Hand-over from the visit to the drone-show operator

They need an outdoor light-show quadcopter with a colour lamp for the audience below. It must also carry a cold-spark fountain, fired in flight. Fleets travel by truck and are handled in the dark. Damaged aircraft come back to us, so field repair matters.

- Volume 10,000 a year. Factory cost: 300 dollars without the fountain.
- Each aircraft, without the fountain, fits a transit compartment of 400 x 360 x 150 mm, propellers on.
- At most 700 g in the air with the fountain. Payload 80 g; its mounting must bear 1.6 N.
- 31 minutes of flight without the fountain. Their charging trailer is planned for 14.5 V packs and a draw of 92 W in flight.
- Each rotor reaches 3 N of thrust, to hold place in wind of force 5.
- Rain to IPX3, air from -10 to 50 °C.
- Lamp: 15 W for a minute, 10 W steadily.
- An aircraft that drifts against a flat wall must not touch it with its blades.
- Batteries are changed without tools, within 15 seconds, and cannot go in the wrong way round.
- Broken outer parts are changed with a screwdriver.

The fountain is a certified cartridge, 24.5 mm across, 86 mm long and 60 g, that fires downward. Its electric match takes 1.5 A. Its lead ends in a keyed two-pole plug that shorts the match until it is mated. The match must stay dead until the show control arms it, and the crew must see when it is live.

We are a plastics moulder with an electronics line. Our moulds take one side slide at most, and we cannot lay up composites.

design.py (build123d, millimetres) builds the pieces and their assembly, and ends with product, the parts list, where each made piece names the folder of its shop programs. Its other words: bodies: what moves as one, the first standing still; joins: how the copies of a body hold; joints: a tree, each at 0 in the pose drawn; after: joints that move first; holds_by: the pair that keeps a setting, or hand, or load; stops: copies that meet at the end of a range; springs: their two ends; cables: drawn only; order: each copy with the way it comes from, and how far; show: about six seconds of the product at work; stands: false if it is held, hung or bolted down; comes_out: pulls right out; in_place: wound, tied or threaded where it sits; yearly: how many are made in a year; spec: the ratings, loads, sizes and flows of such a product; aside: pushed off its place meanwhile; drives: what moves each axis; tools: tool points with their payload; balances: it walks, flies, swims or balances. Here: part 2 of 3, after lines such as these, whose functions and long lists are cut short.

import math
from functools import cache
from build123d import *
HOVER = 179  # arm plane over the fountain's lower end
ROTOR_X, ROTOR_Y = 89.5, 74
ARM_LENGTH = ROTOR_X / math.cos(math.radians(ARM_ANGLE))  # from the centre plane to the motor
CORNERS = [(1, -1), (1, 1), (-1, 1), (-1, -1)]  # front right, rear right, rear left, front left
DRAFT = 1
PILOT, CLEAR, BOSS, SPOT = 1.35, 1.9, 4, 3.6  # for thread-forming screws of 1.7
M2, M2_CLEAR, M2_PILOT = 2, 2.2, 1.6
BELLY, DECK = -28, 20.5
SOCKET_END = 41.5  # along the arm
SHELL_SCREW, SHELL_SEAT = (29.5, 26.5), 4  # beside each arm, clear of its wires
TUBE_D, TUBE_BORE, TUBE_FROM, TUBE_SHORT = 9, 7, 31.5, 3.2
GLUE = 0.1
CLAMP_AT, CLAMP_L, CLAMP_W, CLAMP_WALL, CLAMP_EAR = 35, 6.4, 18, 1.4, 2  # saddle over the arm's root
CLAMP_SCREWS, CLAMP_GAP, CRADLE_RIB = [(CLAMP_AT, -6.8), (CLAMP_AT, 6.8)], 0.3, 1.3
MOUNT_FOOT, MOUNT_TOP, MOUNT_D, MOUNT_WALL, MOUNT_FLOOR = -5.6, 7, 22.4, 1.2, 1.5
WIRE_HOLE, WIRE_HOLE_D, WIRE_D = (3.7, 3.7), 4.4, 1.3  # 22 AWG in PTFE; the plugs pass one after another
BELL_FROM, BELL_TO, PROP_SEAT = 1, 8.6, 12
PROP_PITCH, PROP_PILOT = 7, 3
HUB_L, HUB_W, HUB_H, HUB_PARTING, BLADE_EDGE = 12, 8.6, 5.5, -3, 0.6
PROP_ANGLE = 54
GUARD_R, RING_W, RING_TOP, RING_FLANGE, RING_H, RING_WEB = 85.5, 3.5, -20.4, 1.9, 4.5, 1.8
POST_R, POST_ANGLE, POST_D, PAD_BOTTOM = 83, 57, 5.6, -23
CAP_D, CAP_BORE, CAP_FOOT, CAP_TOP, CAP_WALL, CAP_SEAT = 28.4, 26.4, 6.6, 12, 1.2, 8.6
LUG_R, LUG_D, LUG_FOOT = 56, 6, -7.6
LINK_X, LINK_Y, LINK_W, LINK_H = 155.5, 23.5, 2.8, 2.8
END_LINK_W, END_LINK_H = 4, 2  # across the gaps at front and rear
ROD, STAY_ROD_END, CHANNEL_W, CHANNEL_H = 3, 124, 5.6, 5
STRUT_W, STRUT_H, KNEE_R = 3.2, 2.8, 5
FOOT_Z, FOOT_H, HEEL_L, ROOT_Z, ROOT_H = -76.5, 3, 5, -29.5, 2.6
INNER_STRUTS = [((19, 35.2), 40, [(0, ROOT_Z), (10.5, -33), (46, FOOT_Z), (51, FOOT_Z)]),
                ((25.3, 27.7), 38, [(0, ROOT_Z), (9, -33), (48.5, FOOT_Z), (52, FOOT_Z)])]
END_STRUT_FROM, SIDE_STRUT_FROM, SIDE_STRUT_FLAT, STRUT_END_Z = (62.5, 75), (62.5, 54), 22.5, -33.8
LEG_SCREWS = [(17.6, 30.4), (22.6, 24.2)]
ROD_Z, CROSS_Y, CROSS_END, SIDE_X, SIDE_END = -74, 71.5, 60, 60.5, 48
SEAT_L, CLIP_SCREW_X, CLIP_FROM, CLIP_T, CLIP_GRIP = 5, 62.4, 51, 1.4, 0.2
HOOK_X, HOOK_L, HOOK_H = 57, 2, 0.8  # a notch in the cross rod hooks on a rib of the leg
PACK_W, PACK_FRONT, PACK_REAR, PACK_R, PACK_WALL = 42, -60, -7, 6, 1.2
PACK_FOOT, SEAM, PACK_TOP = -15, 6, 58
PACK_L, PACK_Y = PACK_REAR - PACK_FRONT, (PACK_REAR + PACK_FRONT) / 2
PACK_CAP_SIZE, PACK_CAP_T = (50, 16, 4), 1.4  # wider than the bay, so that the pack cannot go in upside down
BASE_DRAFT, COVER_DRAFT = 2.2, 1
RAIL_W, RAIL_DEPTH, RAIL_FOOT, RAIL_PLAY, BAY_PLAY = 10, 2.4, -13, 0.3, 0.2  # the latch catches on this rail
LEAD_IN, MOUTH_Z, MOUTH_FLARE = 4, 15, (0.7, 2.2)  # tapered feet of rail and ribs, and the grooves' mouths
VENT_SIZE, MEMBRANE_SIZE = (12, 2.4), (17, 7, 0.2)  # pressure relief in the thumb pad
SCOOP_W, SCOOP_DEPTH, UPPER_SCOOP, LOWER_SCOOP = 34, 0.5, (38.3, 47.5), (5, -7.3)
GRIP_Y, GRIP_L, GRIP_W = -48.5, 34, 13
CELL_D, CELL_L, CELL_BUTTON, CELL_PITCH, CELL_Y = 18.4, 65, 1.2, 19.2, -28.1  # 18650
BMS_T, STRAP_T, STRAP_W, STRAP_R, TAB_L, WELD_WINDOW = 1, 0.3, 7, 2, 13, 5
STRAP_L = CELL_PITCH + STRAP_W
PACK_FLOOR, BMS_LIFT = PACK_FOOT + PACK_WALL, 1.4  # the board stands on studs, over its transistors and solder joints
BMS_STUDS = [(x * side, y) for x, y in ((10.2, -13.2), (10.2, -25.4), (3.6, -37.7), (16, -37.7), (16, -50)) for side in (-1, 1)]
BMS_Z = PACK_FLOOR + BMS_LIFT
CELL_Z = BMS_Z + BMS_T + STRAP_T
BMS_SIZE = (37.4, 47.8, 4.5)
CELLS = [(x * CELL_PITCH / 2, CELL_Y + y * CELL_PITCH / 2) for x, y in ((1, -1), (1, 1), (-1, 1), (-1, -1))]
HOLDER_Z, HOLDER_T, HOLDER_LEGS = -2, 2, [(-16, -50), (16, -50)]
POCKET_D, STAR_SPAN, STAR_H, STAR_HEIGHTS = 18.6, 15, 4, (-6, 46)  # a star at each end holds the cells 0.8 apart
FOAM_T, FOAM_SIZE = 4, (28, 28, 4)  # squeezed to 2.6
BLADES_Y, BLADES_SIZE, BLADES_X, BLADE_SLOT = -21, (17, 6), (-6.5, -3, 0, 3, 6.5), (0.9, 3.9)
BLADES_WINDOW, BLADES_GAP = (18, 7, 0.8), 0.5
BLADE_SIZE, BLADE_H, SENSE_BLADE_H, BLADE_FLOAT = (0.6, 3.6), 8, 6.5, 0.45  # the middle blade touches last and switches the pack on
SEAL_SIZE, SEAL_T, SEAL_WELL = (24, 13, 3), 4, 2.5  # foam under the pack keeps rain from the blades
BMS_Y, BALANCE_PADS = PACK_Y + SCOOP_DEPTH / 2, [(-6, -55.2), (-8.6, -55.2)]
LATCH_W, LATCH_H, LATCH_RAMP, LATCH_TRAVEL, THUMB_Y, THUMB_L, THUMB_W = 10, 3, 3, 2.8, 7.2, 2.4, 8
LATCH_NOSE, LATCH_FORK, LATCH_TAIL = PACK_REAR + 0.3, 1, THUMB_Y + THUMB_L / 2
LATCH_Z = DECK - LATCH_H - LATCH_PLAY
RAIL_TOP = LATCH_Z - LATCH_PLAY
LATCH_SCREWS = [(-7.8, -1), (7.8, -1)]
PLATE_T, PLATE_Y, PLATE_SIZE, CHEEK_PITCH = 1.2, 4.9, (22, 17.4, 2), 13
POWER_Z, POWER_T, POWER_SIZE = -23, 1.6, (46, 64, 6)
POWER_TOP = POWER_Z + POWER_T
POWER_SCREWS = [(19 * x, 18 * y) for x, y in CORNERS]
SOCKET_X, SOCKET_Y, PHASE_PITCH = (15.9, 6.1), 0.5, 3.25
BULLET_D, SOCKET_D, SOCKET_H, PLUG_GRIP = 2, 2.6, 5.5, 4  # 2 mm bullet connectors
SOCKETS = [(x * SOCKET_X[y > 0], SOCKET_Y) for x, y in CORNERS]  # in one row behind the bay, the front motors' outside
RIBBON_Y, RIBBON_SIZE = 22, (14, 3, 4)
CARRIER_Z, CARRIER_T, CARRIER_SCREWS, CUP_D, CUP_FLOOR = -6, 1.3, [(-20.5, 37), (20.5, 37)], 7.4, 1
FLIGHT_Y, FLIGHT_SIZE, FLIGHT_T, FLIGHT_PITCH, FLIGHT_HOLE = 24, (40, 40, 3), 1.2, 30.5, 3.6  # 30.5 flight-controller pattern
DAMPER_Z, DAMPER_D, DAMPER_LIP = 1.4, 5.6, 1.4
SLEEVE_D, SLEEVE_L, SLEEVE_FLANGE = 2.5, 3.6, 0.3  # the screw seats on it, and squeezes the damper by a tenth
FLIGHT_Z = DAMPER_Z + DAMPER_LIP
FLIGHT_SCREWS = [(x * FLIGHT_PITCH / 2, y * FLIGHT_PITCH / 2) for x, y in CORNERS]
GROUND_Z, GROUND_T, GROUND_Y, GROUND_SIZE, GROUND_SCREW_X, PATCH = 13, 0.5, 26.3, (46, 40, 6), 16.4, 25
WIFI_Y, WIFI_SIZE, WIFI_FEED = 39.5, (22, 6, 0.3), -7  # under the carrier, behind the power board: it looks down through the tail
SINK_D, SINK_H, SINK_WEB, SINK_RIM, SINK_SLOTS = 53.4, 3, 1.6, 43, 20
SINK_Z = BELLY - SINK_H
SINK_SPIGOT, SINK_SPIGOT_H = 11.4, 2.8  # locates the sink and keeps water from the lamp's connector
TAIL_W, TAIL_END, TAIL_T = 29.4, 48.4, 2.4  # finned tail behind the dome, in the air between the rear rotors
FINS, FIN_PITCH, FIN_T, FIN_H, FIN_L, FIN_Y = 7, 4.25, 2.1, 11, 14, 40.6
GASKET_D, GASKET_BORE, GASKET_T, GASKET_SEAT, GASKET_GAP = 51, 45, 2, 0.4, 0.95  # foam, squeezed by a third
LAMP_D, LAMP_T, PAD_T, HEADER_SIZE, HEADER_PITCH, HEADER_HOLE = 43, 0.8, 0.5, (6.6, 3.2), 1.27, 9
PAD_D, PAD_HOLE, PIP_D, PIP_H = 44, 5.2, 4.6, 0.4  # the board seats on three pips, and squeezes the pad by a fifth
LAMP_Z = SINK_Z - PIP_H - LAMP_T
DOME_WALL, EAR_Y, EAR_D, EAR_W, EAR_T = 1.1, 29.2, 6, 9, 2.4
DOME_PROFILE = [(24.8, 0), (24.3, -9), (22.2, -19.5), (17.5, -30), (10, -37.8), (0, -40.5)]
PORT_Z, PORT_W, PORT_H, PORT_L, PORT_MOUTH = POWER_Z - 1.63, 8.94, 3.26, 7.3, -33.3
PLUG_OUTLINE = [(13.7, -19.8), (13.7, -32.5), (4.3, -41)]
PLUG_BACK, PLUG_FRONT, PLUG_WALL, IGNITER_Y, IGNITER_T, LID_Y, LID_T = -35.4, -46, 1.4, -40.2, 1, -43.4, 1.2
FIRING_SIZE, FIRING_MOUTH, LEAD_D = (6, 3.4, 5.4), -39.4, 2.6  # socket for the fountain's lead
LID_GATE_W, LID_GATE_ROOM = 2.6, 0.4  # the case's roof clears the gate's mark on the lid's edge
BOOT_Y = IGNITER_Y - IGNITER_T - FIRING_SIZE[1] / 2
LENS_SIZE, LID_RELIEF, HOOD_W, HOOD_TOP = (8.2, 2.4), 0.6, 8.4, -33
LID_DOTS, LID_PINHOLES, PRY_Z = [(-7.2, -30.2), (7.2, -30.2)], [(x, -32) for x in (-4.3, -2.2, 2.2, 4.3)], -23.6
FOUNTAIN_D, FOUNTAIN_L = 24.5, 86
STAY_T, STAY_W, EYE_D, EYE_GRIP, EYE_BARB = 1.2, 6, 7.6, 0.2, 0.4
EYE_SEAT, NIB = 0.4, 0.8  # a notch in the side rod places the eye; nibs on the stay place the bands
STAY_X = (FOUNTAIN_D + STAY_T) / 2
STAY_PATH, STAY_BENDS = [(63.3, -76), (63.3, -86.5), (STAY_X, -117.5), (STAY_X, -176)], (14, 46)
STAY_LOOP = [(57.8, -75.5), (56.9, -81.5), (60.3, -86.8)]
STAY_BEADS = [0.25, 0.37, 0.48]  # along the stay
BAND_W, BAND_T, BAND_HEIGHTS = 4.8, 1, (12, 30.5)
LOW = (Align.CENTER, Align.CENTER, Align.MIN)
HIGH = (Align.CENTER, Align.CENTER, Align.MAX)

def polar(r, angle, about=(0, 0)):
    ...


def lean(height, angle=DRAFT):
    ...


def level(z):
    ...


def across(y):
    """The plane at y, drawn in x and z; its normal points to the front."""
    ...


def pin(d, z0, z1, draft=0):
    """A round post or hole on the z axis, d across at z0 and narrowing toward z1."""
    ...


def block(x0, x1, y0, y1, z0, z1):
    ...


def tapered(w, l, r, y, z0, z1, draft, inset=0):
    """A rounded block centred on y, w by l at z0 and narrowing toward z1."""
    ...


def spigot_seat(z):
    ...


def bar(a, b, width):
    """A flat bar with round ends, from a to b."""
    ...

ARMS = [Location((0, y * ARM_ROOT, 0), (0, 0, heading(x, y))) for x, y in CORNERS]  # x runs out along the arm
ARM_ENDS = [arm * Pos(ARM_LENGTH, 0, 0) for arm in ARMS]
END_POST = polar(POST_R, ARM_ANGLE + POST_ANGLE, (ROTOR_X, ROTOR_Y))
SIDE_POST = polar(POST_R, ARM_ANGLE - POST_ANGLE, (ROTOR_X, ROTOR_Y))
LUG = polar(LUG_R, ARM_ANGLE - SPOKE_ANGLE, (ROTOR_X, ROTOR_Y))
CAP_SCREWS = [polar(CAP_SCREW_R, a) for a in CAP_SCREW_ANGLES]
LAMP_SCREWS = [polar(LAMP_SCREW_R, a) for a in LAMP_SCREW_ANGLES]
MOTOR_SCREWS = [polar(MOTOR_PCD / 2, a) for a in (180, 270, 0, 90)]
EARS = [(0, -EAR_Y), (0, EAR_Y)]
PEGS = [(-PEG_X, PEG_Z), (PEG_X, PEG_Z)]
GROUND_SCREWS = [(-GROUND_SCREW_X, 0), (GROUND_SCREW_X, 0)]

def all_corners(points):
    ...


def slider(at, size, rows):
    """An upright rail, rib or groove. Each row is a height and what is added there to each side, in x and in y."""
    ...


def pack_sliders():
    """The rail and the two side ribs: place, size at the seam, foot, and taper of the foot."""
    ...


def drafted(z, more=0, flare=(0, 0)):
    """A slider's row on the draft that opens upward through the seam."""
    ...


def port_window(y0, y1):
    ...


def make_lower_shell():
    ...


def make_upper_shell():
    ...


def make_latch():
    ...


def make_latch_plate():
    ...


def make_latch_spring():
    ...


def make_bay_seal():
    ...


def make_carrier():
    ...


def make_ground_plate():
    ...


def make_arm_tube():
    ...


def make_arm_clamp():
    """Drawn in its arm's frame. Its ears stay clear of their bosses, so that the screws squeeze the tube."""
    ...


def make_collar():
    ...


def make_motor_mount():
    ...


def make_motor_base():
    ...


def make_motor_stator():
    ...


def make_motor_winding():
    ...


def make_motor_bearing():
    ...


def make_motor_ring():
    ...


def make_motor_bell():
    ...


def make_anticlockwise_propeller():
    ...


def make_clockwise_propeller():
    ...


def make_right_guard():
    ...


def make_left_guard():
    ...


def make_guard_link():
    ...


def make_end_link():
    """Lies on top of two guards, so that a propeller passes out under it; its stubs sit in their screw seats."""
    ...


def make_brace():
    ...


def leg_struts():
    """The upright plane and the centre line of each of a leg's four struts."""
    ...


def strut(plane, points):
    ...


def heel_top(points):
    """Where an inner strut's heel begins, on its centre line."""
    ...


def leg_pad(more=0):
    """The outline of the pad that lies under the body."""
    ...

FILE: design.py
@cache
def make_right_leg():
    sole, seat = FOOT_Z - FOOT_H / 2, ROD_Z + ROD / 2 - CLIP_GRIP  # the rod stands proud, so that its clip bears on it
    heels = [polar(points[-1][0], angle, start) for start, angle, points in INNER_STRUTS]
    with BuildPart() as leg:
        for plane, points in leg_struts():
            add(strut(plane, points))
        for plane, points in leg_struts()[:len(INNER_STRUTS)]:  # heels fill the undercut between strut and foot
            top, knee = heel_top(points), points[2]
            with BuildSketch(plane):
                Polygon(top, (top[0], sole), (knee[0], sole), knee, align=None)
            extrude(amount=STRUT_W / 2 + 0.05, both=True)
        extrude(level(BELLY) * leg_pad(), -ROOT_H - 0.3)
        with BuildSketch(level(sole)):  # foot
            add(bar(heels[0], END_STRUT_FROM, 4))
            add(bar((SIDE_X + 1.5, SIDE_END), heels[1], 5))
            add(bar(heels[1], END_STRUT_FROM, 4))
        extrude(amount=FOOT_H)
        with Locations((SIDE_X, 0)):
            add(tapered(CHANNEL_W, SEAT_L + 2.6, 1, SIDE_END - SEAT_L / 2 + 0.3, sole, seat, DRAFT))
        with Locations((CLIP_SCREW_X - 2.5, 0)):
            add(tapered(2 * SEAT_L - 0.4, CHANNEL_W, 1, CROSS_Y, sole, seat, DRAFT))
        add(block(SIDE_X - (ROD + GLUE) / 2, SIDE_X + (ROD + GLUE) / 2, SIDE_END - 2 * SEAT_L, SIDE_END + 0.2, ROD_Z - ROD / 2, seat), mode=Mode.SUBTRACT)
        add(block(CROSS_END - 2 * SEAT_L, CROSS_END + 0.2, CROSS_Y - (ROD + GLUE) / 2, CROSS_Y + (ROD + GLUE) / 2, ROD_Z - ROD / 2, seat), mode=Mode.SUBTRACT)
        add(block(HOOK_X - HOOK_L / 2 + 0.05, HOOK_X + HOOK_L / 2 - 0.05, CROSS_Y - ROD / 2 - GLUE, CROSS_Y + ROD / 2 + GLUE, FOOT_Z, ROD_Z - ROD / 2 + HOOK_H - 0.1))
        with Locations((CLIP_SCREW_X, CROSS_Y)):
            add(pin(PILOT, sole + 1, seat), mode=Mode.SUBTRACT)
        for post, top in ((END_POST, PAD_BOTTOM), (SIDE_POST, PAD_BOTTOM - LINK_H)):
            with Locations(post):
                add(pin(POST_D, STRUT_END_Z, top, DRAFT * 0.6))
                add(spigot_seat(top), mode=Mode.SUBTRACT)
                add(pin(POST_D, STRUT_END_Z, STRUT_END_Z - 2.4))
                add(pin(PILOT + 0.05, top, STRUT_END_Z + 1.5, DRAFT * 0.6), mode=Mode.SUBTRACT)
        with Locations(*LEG_SCREWS):
            add(spigot_seat(BELLY), mode=Mode.SUBTRACT)
            add(pin(CLEAR, BELLY, BELLY - ROOT_H), mode=Mode.SUBTRACT)
            add(pin(SPOT, BELLY - ROOT_H, BELLY - 5), mode=Mode.SUBTRACT)
    return leg.part


def make_left_leg():
    with BuildPart() as leg:
        add(mirror(make_right_leg(), Plane.XZ, mode=Mode.PRIVATE))
    return leg.part


def make_leg_clip():
    """Drawn about its screw; its plate bears on the cross rod at z = 0 and its saddle straddles it."""
    reach = CLIP_SCREW_X - CLIP_FROM
    with BuildPart() as clip:
        with BuildSketch(), Locations((1.25 - reach / 2, 0)):
            RectangleRounded(reach + 2.5, CHANNEL_W, 1)
        extrude(amount=CLIP_T)
        with BuildSketch(), Locations((1.9 - reach, 0)):
            RectangleRounded(3.8, CHANNEL_W, 1)
            Rectangle(4, ROD + GLUE, mode=Mode.SUBTRACT)
        extrude(amount=-ROD + 0.2)
        add(pin(CLEAR, 0, CLIP_T), mode=Mode.SUBTRACT)
    return clip.part


def make_stay_rod():
    with BuildPart() as carbon:
        Box(2 * STAY_ROD_END, ROD, ROD)
    return carbon.part


def make_cross_rod():
    with BuildPart() as carbon:
        Box(2 * CROSS_END, ROD, ROD)
        with Locations((-HOOK_X, 0, -ROD / 2), (HOOK_X, 0, -ROD / 2)):
            Box(HOOK_L, ROD, HOOK_H, align=LOW, mode=Mode.SUBTRACT)
    return carbon.part


def make_side_rod():
    with BuildPart() as carbon:
        Box(2 * SIDE_END, ROD, ROD)
        with Locations((0, 0, ROD / 2)):
            Box(STAY_W + 0.4, ROD, EYE_SEAT, align=HIGH, mode=Mode.SUBTRACT)
    return carbon.part


# ---------------------------------------------------------------- battery

def pack(z, draft, inset=0):
    return tapered(PACK_W, PACK_L, PACK_R, PACK_Y, SEAM, z, draft, inset)


def scoop(tip, corners, end, draft):
    """A shallow finger scoop in the pack's front, with a chevron for its edge."""
    face = Plane((0, PACK_FRONT, SEAM), (1, 0, 0), (0, -1, math.copysign(lean(1, draft), end - SEAM)))
    half, rise = SCOOP_W / 2, corners - tip
    with BuildPart() as tool:
        for depth, past in ((-SCOOP_DEPTH, math.copysign(0.7, rise)), (SCOOP_DEPTH, -math.copysign(0.7, rise))):
            z = tip - SEAM + past
            with BuildSketch(face.offset(depth)):
                with BuildLine():
                    Spline(*((half * t, z + rise * k) for t, k in ((-1.3, 1.4), (-1, 1), (-0.4, 0.26), (0, 0), (0.4, 0.26), (1, 1), (1.3, 1.4))))
                    Polyline((1.3 * half, z + 1.4 * rise), (1.3 * half, end - SEAM), (-1.3 * half, end - SEAM), (-1.3 * half, z + 1.4 * rise))
                make_face()
        loft(ruled=True)
    return tool.part


def pack_room(z, draft):
    """The inside of a half of the case; the front wall is thicker by the scoop."""
    return tapered(PACK_W, PACK_L - SCOOP_DEPTH, PACK_R, PACK_Y + SCOOP_DEPTH / 2, SEAM, z, draft, PACK_WALL)


def pack_step(inset, height):
    return tapered(PACK_W, PACK_L, PACK_R, PACK_Y, SEAM, SEAM + height, DRAFT, inset)


def rail_core(z):
    """The hollow of the rail, from the seam to z."""
    depth = RAIL_DEPTH + 2
    with BuildPart() as core:
        add(tapered(RAIL_W - 2 * PACK_WALL, depth, 0.6, PACK_REAR + RAIL_DEPTH - PACK_WALL - depth / 2, SEAM, z, DRAFT / 2))
    return core.part


def make_battery_base():
    with BuildPart() as room:
        add(pack_room(PACK_FLOOR, BASE_DRAFT))
        fillet(room.faces().sort_by(Axis.Z)[0].edges(), 0.3)
        with Locations(*BMS_STUDS):
            add(pin(2, PACK_FLOOR, BMS_Z, 3), mode=Mode.SUBTRACT)
    with BuildPart() as base:
        add(pack(PACK_FOOT, BASE_DRAFT))
        fillet(base.faces().sort_by(Axis.Z)[0].edges(), 1)
        chamfer(base.faces().sort_by(Axis.Z)[-1].edges(), 0.15)
        add(scoop(*LOWER_SCOOP, PACK_FOOT - 5, BASE_DRAFT), mode=Mode.SUBTRACT)
        for at, size, foot, taper in pack_sliders():
            add(slider(at, size, [drafted(foot, -taper), drafted(foot + LEAD_IN), drafted(SEAM)]))
        add(pack_step(0.6, 1))  # tongue of the weld
        add(room.part, mode=Mode.SUBTRACT)
        with BuildSketch(level(SEAM)), Locations((0, PACK_Y + SCOOP_DEPTH / 2)):
            RectangleRounded(PACK_W - 2 * PACK_WALL, PACK_L - SCOOP_DEPTH - 2 * PACK_WALL, PACK_R - PACK_WALL)
        extrude(amount=1, mode=Mode.SUBTRACT)
        for z in (RAIL_FOOT + LEAD_IN + 0.5, SEAM + 1):
            add(rail_core(z), mode=Mode.SUBTRACT)
        with BuildSketch(level(PACK_FOOT)), Locations((0, GRIP_Y)):  # thumb pad, to push the pack out
            SlotOverall(GRIP_L, GRIP_W)
            SlotOverall(GRIP_L - 5, GRIP_W - 5, mode=Mode.SUBTRACT)
        extrude(amount=0.3, mode=Mode.SUBTRACT)
        with BuildSketch(level(PACK_FOOT)), Locations((0, BLADES_Y)):
            Rectangle(BLADES_SIZE[0] + 0.3, BLADES_SIZE[1] + 0.3)
        extrude(amount=PACK_WALL, mode=Mode.SUBTRACT)
        with BuildSketch(level(PACK_FOOT)), Locations((0, GRIP_Y)):
            SlotOverall(*VENT_SIZE)
        extrude(amount=PACK_WALL, mode=Mode.SUBTRACT)
    return base.part


def make_battery_cover():
    with BuildPart() as room:
        add(pack_room(PACK_TOP - PACK_WALL, COVER_DRAFT))
        fillet(room.faces().sort_by(Axis.Z)[-1].edges(), 2.8)
    with BuildPart() as cover:
        add(pack(PACK_TOP, COVER_DRAFT))
        fillet(cover.faces().sort_by(Axis.Z)[-1].edges(), 4)
        add(scoop(*UPPER_SCOOP, PACK_TOP + 5, COVER_DRAFT), mode=Mode.SUBTRACT)
        less = -lean(RAIL_TOP - SEAM, DRAFT / 2)
        for at, size, _, _ in pack_sliders():
            add(slider(at, size, [(SEAM, 0, 0), (RAIL_TOP, less, less)]))
        add(room.part, mode=Mode.SUBTRACT)
        add(pack_step(0.58, 1.05), mode=Mode.SUBTRACT)
        add(rail_core(RAIL_TOP - 1.6), mode=Mode.SUBTRACT)
    return cover.part


def make_pack_cap():
    with BuildPart() as cap:
        with BuildSketch():
            RectangleRounded(*PACK_CAP_SIZE)
        extrude(amount=PACK_CAP_T)
    return cap.part


def make_cell_spacer():
    """A star that cradles the four cells; its arms lie between them."""
    with BuildPart() as spacer:
        with BuildSketch():
            Rectangle(STAR_SPAN, STAR_SPAN)
            Circle(2.6, mode=Mode.SUBTRACT)
            with GridLocations(CELL_PITCH, CELL_PITCH, 2, 2):
                Circle(POCKET_D / 2, mode=Mode.SUBTRACT)
        extrude(amount=STAR_H / 2, both=True, taper=DRAFT / 2)
    return spacer.part


def make_cell_holder():
    """Fills the case's nose, and keeps the cells at the back."""
    inset = PACK_WALL + lean(SEAM - HOLDER_Z, BASE_DRAFT) + 0.2
    front = CELL_Y - CELL_PITCH / 2
    with BuildPart() as holder:
        with BuildSketch():
            with Locations((0, PACK_Y + SCOOP_DEPTH / 2)):
                RectangleRounded(PACK_W - 2 * inset, PACK_L - SCOOP_DEPTH - 2 * inset, PACK_R - inset)
            with Locations((0, front - 3)):
                Rectangle(PACK_W, PACK_L, align=(Align.CENTER, Align.MIN), mode=Mode.SUBTRACT)
            with Locations(*CELLS):
                Circle(POCKET_D / 2, mode=Mode.SUBTRACT)
            with Locations((0, front - 14.3)):
                RectangleRounded(26, 6.6, 2.5, mode=Mode.SUBTRACT)
        extrude(amount=HOLDER_T)
        with Locations(*HOLDER_LEGS):  # they stand on the battery board
            add(pin(2.6, 0, BMS_Z + BMS_T - HOLDER_Z, DRAFT))
    return holder.part


def make_cell():
    with BuildPart() as cell:
        Cylinder(CELL_D / 2, CELL_L - CELL_BUTTON, align=LOW)
        chamfer(cell.edges().filter_by(GeomType.CIRCLE), 0.4)
        Cylinder(3.3, CELL_L, align=LOW)
    return cell.part


def make_cell_ring():
    with BuildPart() as ring:  # keeps the strap off the can's shoulder
        with BuildSketch(level(CELL_L - CELL_BUTTON)):
            Circle(8.75)
            Circle(5.25, mode=Mode.SUBTRACT)
        extrude(amount=0.25)
    return ring.part


def make_strip(length):
    with BuildPart() as strip:
        with BuildSketch():
            RectangleRounded(length, STRAP_W, STRAP_R)
        extrude(amount=STRAP_T)
    return strip.part


def make_cell_strap():
    return make_strip(STRAP_L)


def make_end_tab():
    return make_strip(TAB_L)


def make_cell_pad():
    with BuildPart() as pad:
        with BuildSketch():
            RectangleRounded(*FOAM_SIZE)
        extrude(amount=FOAM_T)
    return pad.part


def make_pack_socket():
    length = BMS_Z - POWER_TOP - 2 - BLADES_GAP
    with BuildPart() as socket:
        Box(*BLADES_SIZE, length, align=HIGH)
        with Locations(*((x, 0, -0.6) for x in BLADES_X)):
            Box(*(v + 2 * BLADE_FLOAT for v in BLADE_SIZE), length, align=HIGH, mode=Mode.SUBTRACT)
        chamfer([edge for wire in socket.faces().sort_by(Axis.Z)[0].inner_wires() for edge in wire.edges()], 0.4)
    return socket.part


def make_pack_blades():
    with BuildPart() as header:
        Box(*BLADES_SIZE, 2, align=LOW)
        for x in BLADES_X:
            with Locations((x, 0)):
                Box(*BLADE_SIZE, BLADE_H if x else SENSE_BLADE_H, align=LOW)
                Box(BLADE_SIZE[0], 2.8, POWER_T + 0.8, align=HIGH)  # legs
        chamfer([edge for tips in header.faces().filter_by(Plane.XY).group_by(Axis.Z)[-2:] for edge in tips.edges()], 0.2)
    return header.part


# ---------------------------------------------------------------- boards and their connectors

def rounded_board(size, thickness, holes=(), hole_d=CLEAR):
    with BuildPart() as board:
        with BuildSketch():
            RectangleRounded(*size)
            if holes:
                with Locations(*holes):
                    Circle(hole_d / 2, mode=Mode.SUBTRACT)
        extrude(amount=thickness)
    return board.part


def make_power_board():
    with BuildPart() as board:
        add(rounded_board(POWER_SIZE, POWER_T, POWER_SCREWS))
        with BuildSketch(), Locations(*((x, BLADES_Y) for x in BLADES_X)):
            SlotOverall(*BLADE_SLOT[::-1], rotation=90)
        extrude(amount=POWER_T, mode=Mode.SUBTRACT)
    return board.part


def make_flight_board():
    return rounded_board(FLIGHT_SIZE, FLIGHT_T, FLIGHT_SCREWS, FLIGHT_HOLE)


def make_battery_board():
    return rounded_board(BMS_SIZE, BMS_T, [(x, y - BMS_Y) for x, y in CELLS[0::3]], WELD_WINDOW)  # the end tabs are welded through it


def make_lamp_board():
    with BuildPart() as board:
        Cylinder(LAMP_D / 2, LAMP_T, align=LOW)
        with Locations(*LAMP_SCREWS):
            Hole(CLEAR / 2)
    return board.part


def igniter_outline():
    side, top, knee = PLUG_OUTLINE[0][0] - PLUG_WALL - 0.3, PLUG_OUTLINE[0][1] - PLUG_WALL - 0.3, PLUG_OUTLINE[1][1] + 0.9
    half = [(side, top), (side, knee), (side - 6, knee - 5.4)]
    return half + [(-x, z) for x, z in half[::-1]]


def make_igniter_board():
    with BuildPart() as board:
        with BuildSketch():
            Polygon(*igniter_outline()[::-1], align=None)
            with Locations(*PEGS):
                Circle(CLEAR / 2, mode=Mode.SUBTRACT)
        extrude(amount=IGNITER_T)
    return board.part


def make_damper():
    with BuildPart() as damper:
        add(pin(FLIGHT_HOLE, 0, 2 * DAMPER_LIP + FLIGHT_T))
        with Locations((0, 0, 0), (0, 0, DAMPER_LIP + FLIGHT_T)):
            Cylinder(DAMPER_D / 2, DAMPER_LIP, align=LOW)
        Hole(SLEEVE_D / 2)
    return damper.part


def make_damper_sleeve():
    with BuildPart() as sleeve:
        add(pin(SLEEVE_D, 0, SLEEVE_L))
        add(pin(DAMPER_D - 0.6, SLEEVE_L, SLEEVE_L + SLEEVE_FLANGE))
        Hole(CLEAR / 2)
    return sleeve.part


def make_patch_antenna():
    with BuildPart() as patch:
        with BuildSketch():
            RectangleRounded(PATCH, PATCH, 3)
        extrude(amount=4)
        Box(PATCH - 6, PATCH - 6, 4.1, align=LOW)
    return patch.part


def make_box(size):
    with BuildPart() as body:
        Box(*size, align=LOW)
    return body.part


def make_ribbon_socket():
    with BuildPart() as socket:
        Box(*RIBBON_SIZE, align=LOW)
        with Locations((0, 0, 1)):
            Box(10.6, 0.5, 4, align=LOW, mode=Mode.SUBTRACT)
    return socket.part


def make_phase_socket():
    with BuildPart() as socket:
        Cylinder(SOCKET_D / 2, SOCKET_H, align=LOW)
        add(pin(BULLET_D, SOCKET_H, 0.6), mode=Mode.SUBTRACT)
    return socket.part


def make_phase_plug():
    with BuildPart() as plug:
        add(pin(BULLET_D + 0.04, SOCKET_H, 1))  # its sprung leaves
        fillet(plug.edges().sort_by(Axis.Z)[0], 0.7)
        add(pin(SOCKET_D + 0.2, SOCKET_H, SOCKET_H + PLUG_GRIP))  # solder cup in its sleeve
    return plug.part


def make_lamp_header():
    with BuildPart() as header:
        Box(*HEADER_SIZE, 4, align=LOW)
        with GridLocations(HEADER_PITCH, HEADER_PITCH, 5, 2):
            Box(0.4, 0.4, 7.3, align=LOW)
    return header.part


def make_lamp_socket():
    with BuildPart() as socket:
        Box(*HEADER_SIZE, POWER_Z - LAMP_Z - LAMP_T - 4.4, align=HIGH)
        with Locations((0, 0, -0.6)), GridLocations(HEADER_PITCH, HEADER_PITCH, 5, 2):
            Box(0.4, 0.4, 5, align=HIGH, mode=Mode.SUBTRACT)  # its contacts lie on the pins
        chamfer([edge for wire in socket.faces().sort_by(Axis.Z)[0].inner_wires() for edge in wire.edges()], 0.35)
    return socket.part


def make_port_socket():
    with BuildPart() as socket:
        with BuildSketch(Plane.XZ):
            SlotOverall(PORT_W, PORT_H)
        extrude(amount=-PORT_L)
        with BuildSketch(Plane.XZ):
            SlotOverall(8.34, 2.56)
        extrude(amount=-6.2, mode=Mode.SUBTRACT)
    return socket.part


def make_port_plug():
    with BuildPart() as plug:
        with BuildSketch(Plane.XZ):
            SlotOverall(8.25, 2.4)
        extrude(amount=IGNITER_Y - PORT_MOUTH - 5.9)
    return plug.part


# ---------------------------------------------------------------- lamp

def make_heat_sink(drilled=True):
    web_top = SINK_Z + SINK_WEB
    with BuildPart() as sink:
        add(pin(SINK_D, SINK_Z, BELLY, 3))
        for ear in EARS:
            extrude(level(SINK_Z) * bar((0, ear[1] * 0.85), ear, EAR_D), SINK_H, taper=3)
        add(pin(SINK_RIM, BELLY, web_top, 8), mode=Mode.SUBTRACT)
        with PolarLocations(SINK_D / 2 - 2.5, SINK_SLOTS, 180 / SINK_SLOTS):  # air slots between the ribs
            add(tapered(8, 2.2, 0.6, 0, BELLY, web_top + 0.2, 8), mode=Mode.SUBTRACT)
        start = SINK_RIM / 2 + 0.5
        add(tapered(TAIL_W, TAIL_END - start, 1, (TAIL_END + start) / 2, SINK_Z, SINK_Z + TAIL_T, 3))
        with GridLocations(FIN_PITCH, 0, FINS, 1):
            add(tapered(FIN_T, FIN_L, 0.9, FIN_Y, SINK_Z, SINK_Z - FIN_H, 2.3))
        fillet([edge for wire in sink.faces().filter_by(Plane.XY).sort_by(SortBy.AREA)[-1].inner_wires() for edge in wire.edges()], 0.5)
        with Locations(*LAMP_SCREWS):
            add(pin(6, web_top, BELLY, 5))
            add(pin(PIP_D, SINK_Z, SINK_Z - PIP_H, 5))
            add(pin(2.6, SINK_Z - PIP_H, BELLY, 3), mode=Mode.SUBTRACT)
        add(pin(HEADER_HOLE + 4, web_top, BELLY, 5))
        add(pin(SINK_SPIGOT, BELLY, BELLY + SINK_SPIGOT_H, 3))
        add(pin(HEADER_HOLE, SINK_Z, BELLY + SINK_SPIGOT_H, 3), mode=Mode.SUBTRACT)
        with BuildSketch(level(SINK_Z)):
            Circle(GASKET_D / 2 + 0.2)
            Circle(GASKET_BORE / 2 - 0.2, mode=Mode.SUBTRACT)
        extrude(amount=GASKET_SEAT, mode=Mode.SUBTRACT)
        if drilled:
            with Locations(*EARS):
                Hole(M2 / 2)
    return sink.part


def make_thermal_pad():
    with BuildPart() as pad:
        with BuildSketch():
            Circle(PAD_D / 2)
            Circle(HEADER_HOLE / 2, mode=Mode.SUBTRACT)
            with Locations(*LAMP_SCREWS):
                Circle(PAD_HOLE / 2, mode=Mode.SUBTRACT)
        extrude(amount=PAD_T)
    return pad.part


def make_gasket():
    with BuildPart() as gasket:
        with BuildSketch():
            Circle(GASKET_D / 2)
            Circle(GASKET_BORE / 2, mode=Mode.SUBTRACT)
        extrude(amount=GASKET_T)
    return gasket.part


def bulb(wall=0):
    """The dome's outside, or what lies a wall inside it."""
    radius, depth = DOME_PROFILE[0][0], -DOME_PROFILE[-1][1]
    points = [(r * (1 - wall / radius), z * (1 - wall / depth)) for r, z in DOME_PROFILE]
    with BuildPart() as body:
        with BuildSketch(Plane.XZ):
            with BuildLine():
                Spline(*points, tangents=((-lean(1, 1.5), -1), (-1, 0)))
                Polyline(points[-1], (0, 0), points[0])
            make_face()
        revolve(axis=Axis.Z)
    return body.part


def make_dome():
    with BuildPart() as dome:
        add(bulb())
        with BuildSketch():  # two hooks that twist under their screws
            with PolarLocations(EAR_Y - 1.4, 2, 90):
                RectangleRounded(EAR_D + 2.8, EAR_W, 2)
            with PolarLocations(EAR_Y, 2, 90), Locations((0, 3)):
                SlotCenterToCenter(6, M2_CLEAR, 90, mode=Mode.SUBTRACT)
        extrude(amount=-EAR_T)
        add(bulb(DOME_WALL), mode=Mode.SUBTRACT)
        add(pin(GASKET_D + 0.4, 0, -GASKET_GAP), mode=Mode.SUBTRACT)  # the hooks seat; the rim squeezes the gasket
    return dome.part


# ---------------------------------------------------------------- accessory

def shield(inset=0):
    with BuildSketch() as sketch:
        Polygon(*((-x, z) for x, z in PLUG_OUTLINE), *PLUG_OUTLINE[::-1], align=None)
        if inset:
            offset(amount=-inset, kind=Kind.INTERSECTION)
        fillet(sketch.vertices(), max(1.6 - inset, 0.3))
    return sketch.sketch


def boot_slot(past=1):
    """The slot for the lead's plug in the case's tip, open to the front."""
    half, back = FIRING_SIZE[0] / 2 + 0.1, IGNITER_Y - IGNITER_T + 0.1
    mouth = half + lean(back - PLUG_FRONT + 1, 3)
    with BuildPart() as slot:
        with BuildSketch(level(PLUG_OUTLINE[-1][1] - past)):
            Polygon((half, back), (-half, back), (-mouth, PLUG_FRONT - 1), (mouth, PLUG_FRONT - 1), align=None)
        extrude(amount=past + PLUG_WALL + 0.5)
    return slot.part


def pry_notches():
    return block(-PLUG_OUTLINE[0][0] - 1, PLUG_OUTLINE[0][0] + 1, PLUG_FRONT - 1, PLUG_FRONT + 1, PRY_Z - 0.6, PRY_Z + 0.6)


def hood_room():
    """What the firing socket and its plug take of the lid."""
    half = FIRING_SIZE[0] / 2 + 0.1
    return block(-half, half, LID_Y - LID_T - 0.1, LID_Y, PLUG_OUTLINE[-1][1] - 1, FIRING_MOUTH + FIRING_SIZE[2] + 0.1)


def lens(play=0):
    with BuildPart() as body:
        with BuildSketch(across(LID_Y - LID_T - LID_RELIEF)), Locations((0, PORT_Z)):
            SlotOverall(*(v + play for v in LENS_SIZE))
        extrude(amount=-LID_T - LID_RELIEF, taper=5)
    return body.part


def make_plug_case():
    depth = PLUG_BACK - PLUG_FRONT
    with BuildPart() as case:
        extrude(across(PLUG_FRONT) * shield(), -depth, taper=DRAFT / 2)
        extrude(across(PLUG_FRONT) * shield(PLUG_WALL), 1.1 - depth, taper=DRAFT / 2, mode=Mode.SUBTRACT)
        with BuildSketch(across(PLUG_BACK)), Locations(*PEGS):
            Circle(3.3)
        extrude(amount=PLUG_BACK - IGNITER_Y, taper=DRAFT / 2)
        with BuildSketch(across(PLUG_BACK)), Locations(*PEGS):
            Circle(BOSS / 2 + 0.1)
        extrude(amount=PLUG_BACK - IGNITER_Y, taper=DRAFT, mode=Mode.SUBTRACT)
        add(port_window(PLUG_BACK, IGNITER_Y), mode=Mode.SUBTRACT)
        add(boot_slot(), mode=Mode.SUBTRACT)
        add(pry_notches(), mode=Mode.SUBTRACT)
        with BuildSketch(across(PLUG_FRONT)), Locations((0, PLUG_OUTLINE[0][1] - PLUG_WALL)):
            Rectangle(LID_GATE_W, 2 * LID_GATE_ROOM)
        extrude(amount=PLUG_FRONT - LID_Y, taper=DRAFT / 2, mode=Mode.SUBTRACT)
    return case.part


def make_plug_lid():
    face, tip = LID_Y - LID_T, PLUG_OUTLINE[-1][1]
    with BuildPart() as lid:
        extrude(across(LID_Y) * shield(PLUG_WALL + 0.15), LID_T)
        with BuildSketch(across(LID_Y)), Locations(*PEGS):
            Circle(BOSS / 2)
        extrude(amount=LID_Y - IGNITER_Y + IGNITER_T)
        with BuildSketch(across(face)):  # rim of the status light, and a band of pinholes
            with Locations((0, PORT_Z)):
                SlotOverall(LENS_SIZE[0] + 2.2, LENS_SIZE[1] + 2.2)
            with Locations((0, LID_PINHOLES[0][1])):
                SlotOverall(11.4, 2.8)
            with Locations(*LID_PINHOLES):
                Circle(0.55, mode=Mode.SUBTRACT)
        extrude(amount=LID_RELIEF)
        with BuildSketch(across(face)):  # hood over the firing socket; its tongue closes the case's slot
            with Locations((0, HOOD_TOP)):
                Rectangle(HOOD_W, HOOD_TOP - tip, align=(Align.CENTER, Align.MAX))
            add(shield(PLUG_WALL + 0.15), mode=Mode.INTERSECT)
            with Locations((0, tip + 1)):
                Rectangle(FIRING_SIZE[0], 2)
        extrude(amount=LID_T)
        add(hood_room(), mode=Mode.SUBTRACT)
        add(lens(GLUE), mode=Mode.SUBTRACT)
        with BuildSketch(across(face)), Locations(*LID_DOTS):
            Circle(0.9)
        extrude(amount=-0.3, mode=Mode.SUBTRACT)
        with BuildSketch(across(face)), Locations(*PEGS):
            Circle(CLEAR / 2)
        extrude(amount=-5, mode=Mode.SUBTRACT)
    return lid.part


def make_status_lens():
    with BuildPart() as window:
        add(lens())
    return window.part


def firing_tongue(play):
    """The keyed nose of the lead's plug, from the socket's mouth at z = 0."""
    with BuildPart() as tongue:
        add(block(-2.2 - play, 2.2 + play, -0.9 - play, 0.9 + play, 0, 4.2 + play))
        add(block(1 - play, 1.8 + play, 0.8, 1.3 + play, 0, 4.2 + play))  # key
        with BuildSketch(Plane.YZ):  # catch; its lower slope lets go at a firm pull
            Polygon((-0.8, 3.4), (-1.3 - play, 2.2), (-1.3 - play, 1.8 - play), (-0.8, 1.4 - play), align=None)
        extrude(amount=1 + play, both=True)
    return tongue.part


def make_firing_socket():
    with BuildPart() as socket:
        Box(*FIRING_SIZE, align=LOW)
        add(firing_tongue(0.03), mode=Mode.SUBTRACT)
    return socket.part


def make_lead_boot():
    """The plug that comes moulded on the fountain's lead; z = 0 lies on the socket's mouth."""
    tip = PLUG_OUTLINE[-1][1] - FIRING_MOUTH - 0.1
    with BuildPart() as boot:
        with BuildSketch(Plane.XZ), Locations((0, tip)):
            Polygon((0, 0), (3.4, 0), (3.4, -1.4), (2.9, -1.4), (2.9, -2), (3.3, -2), (3.1, -3.6), (1.9, -4), (1.8, -6), (0, -6), align=None)
        revolve(axis=Axis.Z)
        Box(FIRING_SIZE[0] - 0.2, FIRING_SIZE[1] - 0.2, -tip, align=HIGH)
        add(firing_tongue(0))
        with BuildSketch(Plane.XZ), Locations((0, tip - 3.2)):  # wings to pull it by
            RectangleRounded(8.4, 2.2, 0.8)
        extrude(amount=0.6, both=True)
    return boot.part


def stay_eye():
    """Snaps on the side rod from inboard: a stiff lower jaw, and a springy back and upper jaw that grip the rod."""
    half = ROD / 2
    top = half - EYE_SEAT
    jaw, barb = top - EYE_GRIP, top - EYE_GRIP - EYE_BARB
    with BuildSketch() as eye:
        Circle(EYE_D / 2)
        split(bisect_by=Plane.XZ.offset(half), keep=Keep.TOP)
        Polygon((-half - STAY_T, -half), (-half, -half), (-half, top), (half, jaw), (half + EYE_BARB, barb), (half + 0.7, barb), (half + 2, top + 0.2),
                (half + 2, jaw + STAY_T), (-half - STAY_T, top + STAY_T), align=None)
        fillet(eye.vertices().sort_by(Axis.Y)[-1], 1.6)
    return eye.sketch


def make_stay():
    with BuildPart() as stay:
        with BuildSketch(Plane.XZ):
            with BuildLine():
                path = FilletPolyline(*STAY_PATH, radius=STAY_BENDS)
                offset(amount=STAY_T / 2)
            make_face()
            with BuildLine():
                ThreePointArc(*STAY_LOOP)
                offset(amount=STAY_T / 2)
            make_face()
            with Locations((SIDE_X, ROD_Z)):
                add(stay_eye())
            with Locations(*(path @ t for t in STAY_BEADS)):
                Circle(STAY_T / 2 + 0.3)
            with Locations(*((STAY_X + STAY_T / 2, z - HOVER + way * (BAND_W / 2 + NIB + 0.1)) for z in BAND_HEIGHTS for way in (-1, 1))):
                RectangleRounded(2 * NIB - 0.4, 2 * NIB, 0.4)
        extrude(amount=STAY_W / 2, both=True)
    return stay.part


def make_fountain():
    with BuildPart() as tube:
        Cylinder(FOUNTAIN_D / 2, FOUNTAIN_L, align=LOW)
        fillet(tube.edges().filter_by(GeomType.CIRCLE), 2)
        add(pin(7, 0, 3), mode=Mode.SUBTRACT)  # nozzle
        add(block(-1.2, 1.2, -FOUNTAIN_D, 0, 0, 1.2), mode=Mode.SUBTRACT)  # the match's wires lie in this groove
    return tube.part


def make_band():
    r = FOUNTAIN_D / 2
    with BuildSketch() as bundle:  # round the fountain, both stays and the lead
        Circle(r)
        with PolarLocations(0, 2):
            Polygon((8.6, -8.6), (r + STAY_T, -STAY_W / 2), (r + STAY_T, STAY_W / 2), (8.6, 8.6), align=None)
        Polygon((-7, -10), (-1.2, -r - LEAD_D), (1.2, -r - LEAD_D), (7, -10), align=None)
    with BuildPart() as band:
        with BuildSketch():
            add(bundle.sketch)
            offset(amount=BAND_T)
            add(bundle.sketch, mode=Mode.SUBTRACT)
        extrude(amount=BAND_W / 2, both=True)
        with Locations((0, r + 2.6)):  # ratchet head
            Box(6.5, 4.4, BAND_W + 2.4)
    return band.part


@cache
def make_screw(d, length, tapping=True):
    head, height, point = (1.9 * d, 0.83 * d, 0.8 * d) if tapping else (2 * d, 0.8 * d, 0.12 * d)
    with BuildPart() as screw:
        with BuildSketch(Plane.XZ) as side:
            Polygon((0, -length), (d * (0.1 if tapping else 0.38), -length), (d / 2, point - length), (d / 2, 0), (head / 2, 0), (head / 2, height), (0, height), align=None)
            fillet(side.vertices().group_by(Axis.Y)[-1].sort_by(Axis.X)[-1], 0.4 * d)
        revolve(axis=Axis.Z)
        with BuildSketch(level(height)):
            Rectangle(d, d / 5)
            Rectangle(d / 5, d)
        extrude(amount=-height / 2, mode=Mode.SUBTRACT)
    return screw.part


if __name__ == "__main__":
    AIR = Pos(0, 0, HOVER)
    FLIP, HALF_TURN = Rot(180, 0, 0), Rot(0, 0, 180)
    SIDES = [AIR, AIR * HALF_TURN]
    arms, ends = [AIR * arm for arm in ARMS], [AIR * end for end in ARM_ENDS]
    motors = [end * Pos(0, 0, MOUNT_FOOT) for end in ends]
    bells = [AIR * Pos(x * ROTOR_X, y * ROTOR_Y, MOUNT_FOOT) * Rot(0, 0, -x * y * PROP_ANGLE) for x, y in CORNERS]
    props = [bell * Pos(0, 0, -PROP_SEAT) for bell in bells]

    sockets = [AIR * Pos(x + k * PHASE_PITCH, y, POWER_TOP) for x, y in SOCKETS for k in (-1, 0, 1)]
    flight = AIR * Pos(0, FLIGHT_Y, 0)
    ground = AIR * Pos(0, GROUND_Y, GROUND_Z)
    cell_top = CELL_Z + CELL_L

    def down(points, z, frame=AIR):
        return [frame * Pos(x, y, z) for x, y in points]

    def up(points, z, frame=AIR):
        return [place * FLIP for place in down(points, z, frame)]

    tube, collar, mount, cell = make_arm_tube(), make_collar(), make_motor_mount(), make_cell()
    base, stator, winding, bearing, ring, bell = make_motor_base(), make_motor_stator(), make_motor_winding(), make_motor_bearing(), make_motor_ring(), make_motor_bell()
    clockwise, left_guard, left_leg = make_clockwise_propeller(), make_left_guard(), make_left_leg()
    link, brace, clip, stay, band = make_guard_link(), make_brace(), make_leg_clip(), make_stay(), make_band()
    strap, tab, damper, ribbon_socket = make_cell_strap(), make_end_tab(), make_damper(), make_ribbon_socket()
    phase_socket, phase_plug, sleeve, cell_ring = make_phase_socket(), make_phase_plug(), make_damper_sleeve(), make_cell_ring()
    cells = down(CELLS[0::2], CELL_Z) + up(CELLS[1::2], cell_top)
    cross_rod, side_rod, clamp, spacer, end_link = make_cross_rod(), make_side_rod(), make_arm_clamp(), make_cell_spacer(), make_end_link()

    assembly = Compound(children=[
        AIR * make_lower_shell(),  # Lower shell-1
        AIR * make_upper_shell(),  # Upper shell-1
        AIR * Pos(0, 0, LATCH_Z) * make_latch(),  # Latch-1
        AIR * Pos(0, 0, DECK) * make_latch_plate(),  # Latch plate-1
        AIR * Pos(0, LATCH_FORK, LATCH_Z + LATCH_H / 2) * Rot(-90, 0, 0) * make_latch_spring(),  # Latch spring-1
        AIR * Pos(0, BLADES_Y, PACK_FOOT - (SEAL_WELL + SEAL_T) / 2) * make_bay_seal(),  # Bay seal-1
        AIR * make_carrier(),  # Carrier-1
        ground * make_ground_plate(),  # Ground plate-1
        ground * Pos(0, 0, GROUND_T) * make_patch_antenna(),  # Patch antenna-1
        AIR * Pos(0, WIFI_Y, CARRIER_Z - WIFI_SIZE[2]) * make_box(WIFI_SIZE),  # Wifi antenna-1
        AIR * Pos(0, 0, POWER_Z) * make_power_board(),  # Power board-1
        flight * Pos(0, 0, FLIGHT_Z) * make_flight_board(),  # Flight board-1
        *[place * damper for place in down(FLIGHT_SCREWS, DAMPER_Z, flight)],  # Damper
        *[place * sleeve for place in down(FLIGHT_SCREWS, DAMPER_Z, flight)],  # Damper sleeve
        *[place * ribbon_socket for place in down([(0, RIBBON_Y)], POWER_TOP) + up([(0, RIBBON_Y)], FLIGHT_Z)],  # Ribbon socket
        *[place * phase_socket for place in sockets],  # Phase socket
        *[place * phase_plug for place in sockets],  # Phase plug
        AIR * Pos(0, BLADES_Y, POWER_TOP) * make_pack_blades(),  # Pack blades-1
        AIR * Pos(0, PORT_MOUTH, PORT_Z) * make_port_socket(),  # Port socket-1
        AIR * Pos(0, 0, POWER_Z) * make_lamp_socket(),  # Lamp socket-1
        AIR * Pos(0, 0, LAMP_Z + LAMP_T) * make_lamp_header(),  # Lamp header-1
        AIR * make_heat_sink(),  # Heat sink-1
        AIR * Pos(0, 0, SINK_Z - PAD_T) * make_thermal_pad(),  # Thermal pad-1
        AIR * Pos(0, 0, LAMP_Z + LAMP_T) * Rot(0, 180, 0) * make_lamp_board(),  # Lamp board-1
        AIR * Pos(0, 0, SINK_Z + GASKET_SEAT - GASKET_T) * make_gasket(),  # Gasket-1
        AIR * Pos(0, 0, SINK_Z) * make_dome(),  # Dome-1
        *[arm * tube for arm in arms],  # Arm tube
        *[arm * clamp for arm in arms],  # Arm clamp
        *[arm * Pos(SOCKET_END, 0, 0) * Rot(0, 90, 0) * collar for arm in arms],  # Collar
        *[end * mount for end in ends],  # Motor mount
        *[place * base for place in motors],  # Motor base
        *[place * stator for place in motors],  # Motor stator
        *[place * winding for place in motors],  # Motor winding
        *[place * Pos(0, 0, z) * bearing for place in motors for z in (-BELL_FROM + 0.05, 2.5 - BELL_TO)],  # Motor bearing
        *[place * ring for place in bells],  # Magnet ring
        *[place * bell for place in bells],  # Motor bell
        *[place * clockwise for place in props[0::2]],  # Clockwise propeller
        *[place * make_anticlockwise_propeller() for place in props[1::2]],  # Anticlockwise propeller
        *[end * left_guard for end in ends[0::2]],  # Left guard
        *[end * make_right_guard() for end in ends[1::2]],  # Right guard
        *[side * link for side in SIDES],  # Guard link
        *[side * end_link for side in SIDES],  # End link
        *[side * brace for side in SIDES],  # Brace
        AIR * Pos(0, 0, -ROD / 2) * make_stay_rod(),  # Stay rod-1
        *[side * left_leg for side in SIDES],  # Left leg
        *[side * make_right_leg() for side in SIDES],  # Right leg
        *[side * Pos(0, -CROSS_Y, ROD_Z) * cross_rod for side in SIDES],  # Cross rod
        *[side * Pos(SIDE_X, 0, ROD_Z) * Rot(0, 0, 90) * side_rod for side in SIDES],  # Side rod
        *[AIR * Pos(x * CLIP_SCREW_X, y * CROSS_Y, ROD_Z + ROD / 2) * Rot(0, 0, 90 - 90 * x) * clip for x, y in CORNERS],  # Leg clip
        AIR * make_battery_base(),  # Battery base-1
        AIR * make_battery_cover(),  # Battery cover-1
        AIR * Pos(0, PACK_Y, PACK_TOP) * make_pack_cap(),  # Pack cap-1
        AIR * Pos(0, BMS_Y, BMS_Z) * make_battery_board(),  # Battery board-1
        AIR * Pos(0, BLADES_Y, BMS_Z) * make_pack_socket(),  # Pack socket-1
        AIR * Pos(0, 0, HOLDER_Z) * make_cell_holder(),  # Cell holder-1
        *[AIR * Pos(0, CELL_Y, z) * spacer for z in STAR_HEIGHTS],  # Cell spacer
        AIR * Pos(0, GRIP_Y, PACK_FLOOR) * make_box(MEMBRANE_SIZE),  # Vent membrane-1
        *[place * cell for place in cells],  # Cell
        *[place * cell_ring for place in cells],  # Cell ring
        *[AIR * Pos(x, CELL_Y, cell_top) * Rot(0, 0, 90) * strap for x in (CELL_PITCH / 2, -CELL_PITCH / 2)],  # Cell strap
        AIR * Pos(0, CELLS[1][1], CELL_Z - STRAP_T) * strap,  # Cell strap-3
        *[place * tab for place in down(CELLS[0::3], CELL_Z - STRAP_T)],  # End tab
        AIR * Pos(0, CELL_Y, (cell_top + STRAP_T + PACK_TOP - PACK_WALL - FOAM_T) / 2) * make_cell_pad(),  # Cell pad-1
        AIR * make_plug_case(),  # Plug case-1
        AIR * make_plug_lid(),  # Plug lid-1
        AIR * make_status_lens(),  # Status lens-1
        AIR * across(IGNITER_Y).location * make_igniter_board(),  # Igniter board-1
        AIR * Pos(0, IGNITER_Y, PORT_Z) * make_port_plug(),  # Port plug-1
        AIR * Pos(0, BOOT_Y, FIRING_MOUTH) * make_firing_socket(),  # Firing socket-1
        AIR * Pos(0, BOOT_Y, FIRING_MOUTH) * make_lead_boot(),  # Lead boot-1
        *[side * stay for side in SIDES],  # Stay
        make_fountain(),  # Fountain-1
        *[Pos(0, 0, z) * band for z in BAND_HEIGHTS],  # Band
        *[place * make_screw(1.7, 10) for place in down(all_corners([SHELL_SCREW]), SHELL_SEAT)],  # Shell screw
        *[place * make_screw(1.7, 8) for arm in arms for place in down(CLAMP_SCREWS, CLAMP_EAR, arm)],  # Arm screw
        *[place * make_screw(M2, 4, False) for end in ends for place in down(MOTOR_SCREWS[1:], MOUNT_FOOT + MOUNT_FLOOR, end)],  # Motor screw
        *[place * make_screw(M2, 8, False) for prop in props for place in up([(-PROP_PITCH / 2, 0), (PROP_PITCH / 2, 0)], -HUB_H, prop)],  # Propeller screw
        *[place * make_screw(1.7, 6) for end in ends for place in down(CAP_SCREWS, CAP_SEAT, end)],  # Cap screw
        *[place * make_screw(1.7, 10) for place in down(all_corners([END_POST]), RING_TOP + END_LINK_H) + down(all_corners([SIDE_POST]), RING_TOP - 1.2)],  # Post screw
        *[place * make_screw(1.7, 8) for place in up(all_corners([LUG]), LUG_FOOT)],  # Brace screw
        *[place * make_screw(1.7, 6) for place in up(all_corners(LEG_SCREWS), BELLY - ROOT_H)],  # Leg screw
        *[place * make_screw(1.7, 5) for place in down(all_corners([(CLIP_SCREW_X, CROSS_Y)]), ROD_Z + ROD / 2 + CLIP_T)],  # Clip screw
        *[place * make_screw(1.7, 8) for place in up(LAMP_SCREWS, LAMP_Z)],  # Lamp screw
        *[place * make_screw(M2, 5, False) for place in up(EARS, SINK_Z - EAR_T)],  # Dome screw
        *[place * make_screw(1.7, 5) for place in down(POWER_SCREWS[0::3], POWER_TOP) + down(CARRIER_SCREWS, CARRIER_Z + CARRIER_T)],  # Board screw
        *[place * make_screw(1.7, 6) for place in down(POWER_SCREWS[1:3], POWER_TOP + CUP_FLOOR)],  # Carrier screw
        *[place * make_screw(1.7, 8) for place in down(FLIGHT_SCREWS, DAMPER_Z + SLEEVE_L + SLEEVE_FLANGE, flight)],  # Damper screw
        *[place * make_screw(1.7, 5) for place in up(GROUND_SCREWS, 0, ground) + down(LATCH_SCREWS, DECK + PLATE_T)],  # Plate screw
        *[AIR * across(LID_Y - LID_T).location * Pos(x, z, 0) * make_screw(1.7, 8) for x, z in PEGS],  # Plug screw
    ])


# ---------------------------------------------------------------- the product

def copies(name, count):
    return [f"{name}-{k + 1}" for k in range(count)]


def made(name, material, finish, **more):
    return {name: {"folder": name.lower().replace(" ", "_"), "material": material, "finish": finish, **more}}


def bought(name, what, material, finish, grams, **more):
    return {name: {"bought": what, "material": material, "finish": finish, "grams": grams, **more}}


def tapped(points, z0, z1):
    return [{"male": False, "d": M2, "pitch": 0.4, "from": [x, y, z0], "to": [x, y, z1]} for x, y in points]


def aloft(x, y, z):
    return [x, y, z + HOVER]


def cable(d, finish, points, first, last, body="airframe", then=()):
    """A cable through points about the aircraft's datum; first and last are its ways at the ends, then those at the points after the first."""
    points = [Vector(p) for p in points]
    ways = [Vector(first), *((b - a).normalized() + (c - b).normalized() for a, b, c in zip(points, points[1:], points[2:])), Vector(last)]
    ways[1:1 + len(then)] = map(Vector, then)
    return {"d": d, "finish": finish, "through": [[body, aloft(*p), list(w.normalized())] for p, w in zip(points, ways)]}


def phase_wire(corner, phase):
    """One of a motor's three wires: up through the mount, along the tube, and down to its plug."""
    (x, y), arm, k = CORNERS[corner], ARMS[corner], phase - 1
    on_arm = lambda u, v, z: (arm * Pos(u, v, z)).position
    hole, rise = polar(0.8, 120 * phase, WIRE_HOLE), -(WIRE_D + 0.05) * k
    plug_x, plug_z = SOCKET_X[y > 0] + k * PHASE_PITCH, POWER_TOP + SOCKET_H + PLUG_GRIP
    inboard = [(24.6, 18, -6.5), (19.5, 8.5, -8.8), (plug_x + 3.5, 3.6, -8.8)] if y > 0 else [(24.8, -15, -4.5), (24.2, -6.5, -6), (plug_x + 2.4, -2, -7.6)]
    points = [on_arm(ARM_LENGTH + hole[0], hole[1], MOUNT_FOOT - 1.5), on_arm(ARM_LENGTH + hole[0], hole[1], MOUNT_FOOT + 0.5),
              on_arm(ARM_LENGTH - TUBE_SHORT + 1, 1.5, rise), on_arm(ARM_LENGTH - 12, 0, rise),
              on_arm(TUBE_FROM + 12, -x * y * 1.5, rise), on_arm(TUBE_FROM + 1, -x * y * 1.8, rise),
              *((x * u, v, z + rise) for u, v, z in [(25.3, y * 31, -0.4), (25, y * 25, -2), *inboard]), (x * plug_x, SOCKET_Y, plug_z)]
    return cable(WIRE_D, ("black", "red", "yellow")[phase] + " plastic", points, UP, DOWN, then=(UP, -arm.x_axis.direction))


BLACK, CYAN, NAVY = "#16171b plastic", "#35c8f5 plastic", "#1c2a5e plastic"
MOTOR = "brushless outrunner motor 1704, 1700 KV, 16.8 V, 9 A"
ROTORS = ["front right rotor", "rear right rotor", "rear left rotor", "front left rotor"]
PROPELLERS = ["Clockwise propeller-1", "Anticlockwise propeller-1", "Clockwise propeller-2", "Anticlockwise propeller-2"]
GUARDS = ["Left guard-1", "Right guard-1", "Left guard-2", "Right guard-2"]
LEGS = ["Left leg-1", "Right leg-1", "Left leg-2", "Right leg-2"]
UP, DOWN, FRONT, REAR = [0, 0, 1], [0, 0, -1], [0, -1, 0], [0, 1, 0]
SCREWS = {"Shell": "TAPPING 1.7x10", "Arm": "TAPPING 1.7x8", "Motor": "ISO7045 M2x4", "Propeller": "ISO7045 M2x8", "Cap": "TAPPING 1.7x6",
          "Post": "TAPPING 1.7x10", "Brace": "TAPPING 1.7x8", "Leg": "TAPPING 1.7x6", "Clip": "TAPPING 1.7x5", "Lamp": "TAPPING 1.7x8",
          "Dome": "ISO7045 M2x5", "Board": "TAPPING 1.7x5", "Carrier": "TAPPING 1.7x6", "Damper": "TAPPING 1.7x8", "Plate": "TAPPING 1.7x5",
          "Plug": "TAPPING 1.7x8"}
PACK = ["Battery base-1", "Battery cover-1", "Pack cap-1", "Battery board-1", "Pack socket-1", "Cell holder-1", "Cell pad-1", "Vent membrane-1",
        *copies("Cell", 4), *copies("Cell spacer", 2), *copies("Cell ring", 4), *copies("Cell strap", 3), *copies("End tab", 2)]


def put(names, way=None, travel=30):
    return {"put": [names] if isinstance(names, str) else names, **({"from": way, "travel": travel} if way else {})}


def arm_steps(k):
    n, out = k + 1, list(ARMS[k].x_axis.direction)
    motor = [f"{part}-{n}" for part in ("Motor base", "Motor stator", "Motor winding", "Magnet ring", "Motor bell")] + copies("Motor bearing", 8)[2 * k:2 * n]
    return {"group": f"arm {n}", "steps": [put(f"Arm tube-{n}"), put(f"Collar-{n}", [-v for v in out]), put(f"Motor mount-{n}", out), put(motor, DOWN),
                                           put(copies("Motor screw", 12)[3 * k:3 * n], UP)]}


product = {
    "name": "Light-show quadcopter with cold fountain",
    "yearly": 10000,
    "pieces": {
        **made("Lower shell", "acetal (POM)", BLACK), **made("Upper shell", "acetal (POM)", BLACK),
        **made("Latch", "acetal (POM)", BLACK), **made("Latch plate", "PA6-GF30", BLACK),
        **made("Latch spring", "stainless steel 304", "stainless steel"),
        **made("Carrier", "PC-ABS", "dark grey plastic"), **made("Ground plate", "aluminium 5052-H32", "aluminium"),
        **made("Collar", "aluminium 6061-T6", "#e07a1e anodised aluminium"), **made("Motor mount", "PA6-GF30", BLACK), **made("Arm clamp", "PA6-GF30", BLACK),
        **made("Clockwise propeller", "PA6-GF30", "#45454d plastic"), **made("Anticlockwise propeller", "PA6-GF30", "#45454d plastic"),
        **made("Left guard", "PA6-GF30", BLACK), **made("Right guard", "PA6-GF30", BLACK), **made("Guard link", "PA6-GF30", BLACK), **made("End link", "PA6-GF30", BLACK), **made("Brace", "PA6-GF30", BLACK),
        **made("Left leg", "PA6-GF30", BLACK), **made("Right leg", "PA6-GF30", BLACK), **made("Leg clip", "PA6", CYAN),
        **made("Battery base", "PC-ABS V0", BLACK), **made("Battery cover", "PC-ABS V0", BLACK), **made("Pack cap", "PC-ABS V0", BLACK), **made("Cell holder", "PC-ABS V0", BLACK),
        **made("Cell spacer", "PC-ABS V0", BLACK),
        **made("Cell strap", "steel DC01", "nickel"), **made("End tab", "steel DC01", "nickel"), **made("Cell pad", "foam", "dark grey foam"),
        **made("Heat sink", "aluminium A380", "dark grey paint"), **made("Thermal pad", "silicone", "grey rubber"),
        **made("Gasket", "foam", "black foam"), **made("Bay seal", "foam", "black foam"),  # closed-cell silicone foam
        **made("Dome", "PC", "#cfcfe0 plastic"), **made("Status lens", "PC", "clear"),
        **made("Plug case", "PC-ABS V0", CYAN), **made("Plug lid", "PC-ABS V0", NAVY), **made("Stay", "PA6", "#3f9be8 plastic", flexible=True),
        **{k: v for name in ("Power", "Flight", "Lamp", "Battery", "Igniter") for k, v in made(f"{name} board", "FR4", "green").items()},
        **bought("Arm tube", "carbon fibre tube 9 x 7, twill, cut and notched", "carbon fibre", "#2a2d36 carbon fibre", 2.6),  # stock tube that the maker cuts and notches
        **bought("Stay rod", f"carbon fibre bar 3 x 3 x {2 * STAY_ROD_END}", "carbon fibre", "black carbon fibre", 3.4),
        **bought("Cross rod", f"carbon fibre bar 3 x 3 x {2 * CROSS_END}, notched", "carbon fibre", "black carbon fibre", 1.7),
        **bought("Side rod", f"carbon fibre bar 3 x 3 x {2 * SIDE_END}, notched", "carbon fibre", "#3a4a8c carbon fibre", 1.5),
        **bought("Motor base", MOTOR, "aluminium 7075", "black anodised", 1, threads=tapped(MOTOR_SCREWS, 0, -2.6)),
        **bought("Motor stator", MOTOR, "silicon steel", "steel", 2.9), **bought("Motor winding", MOTOR, "copper", "copper", 3),
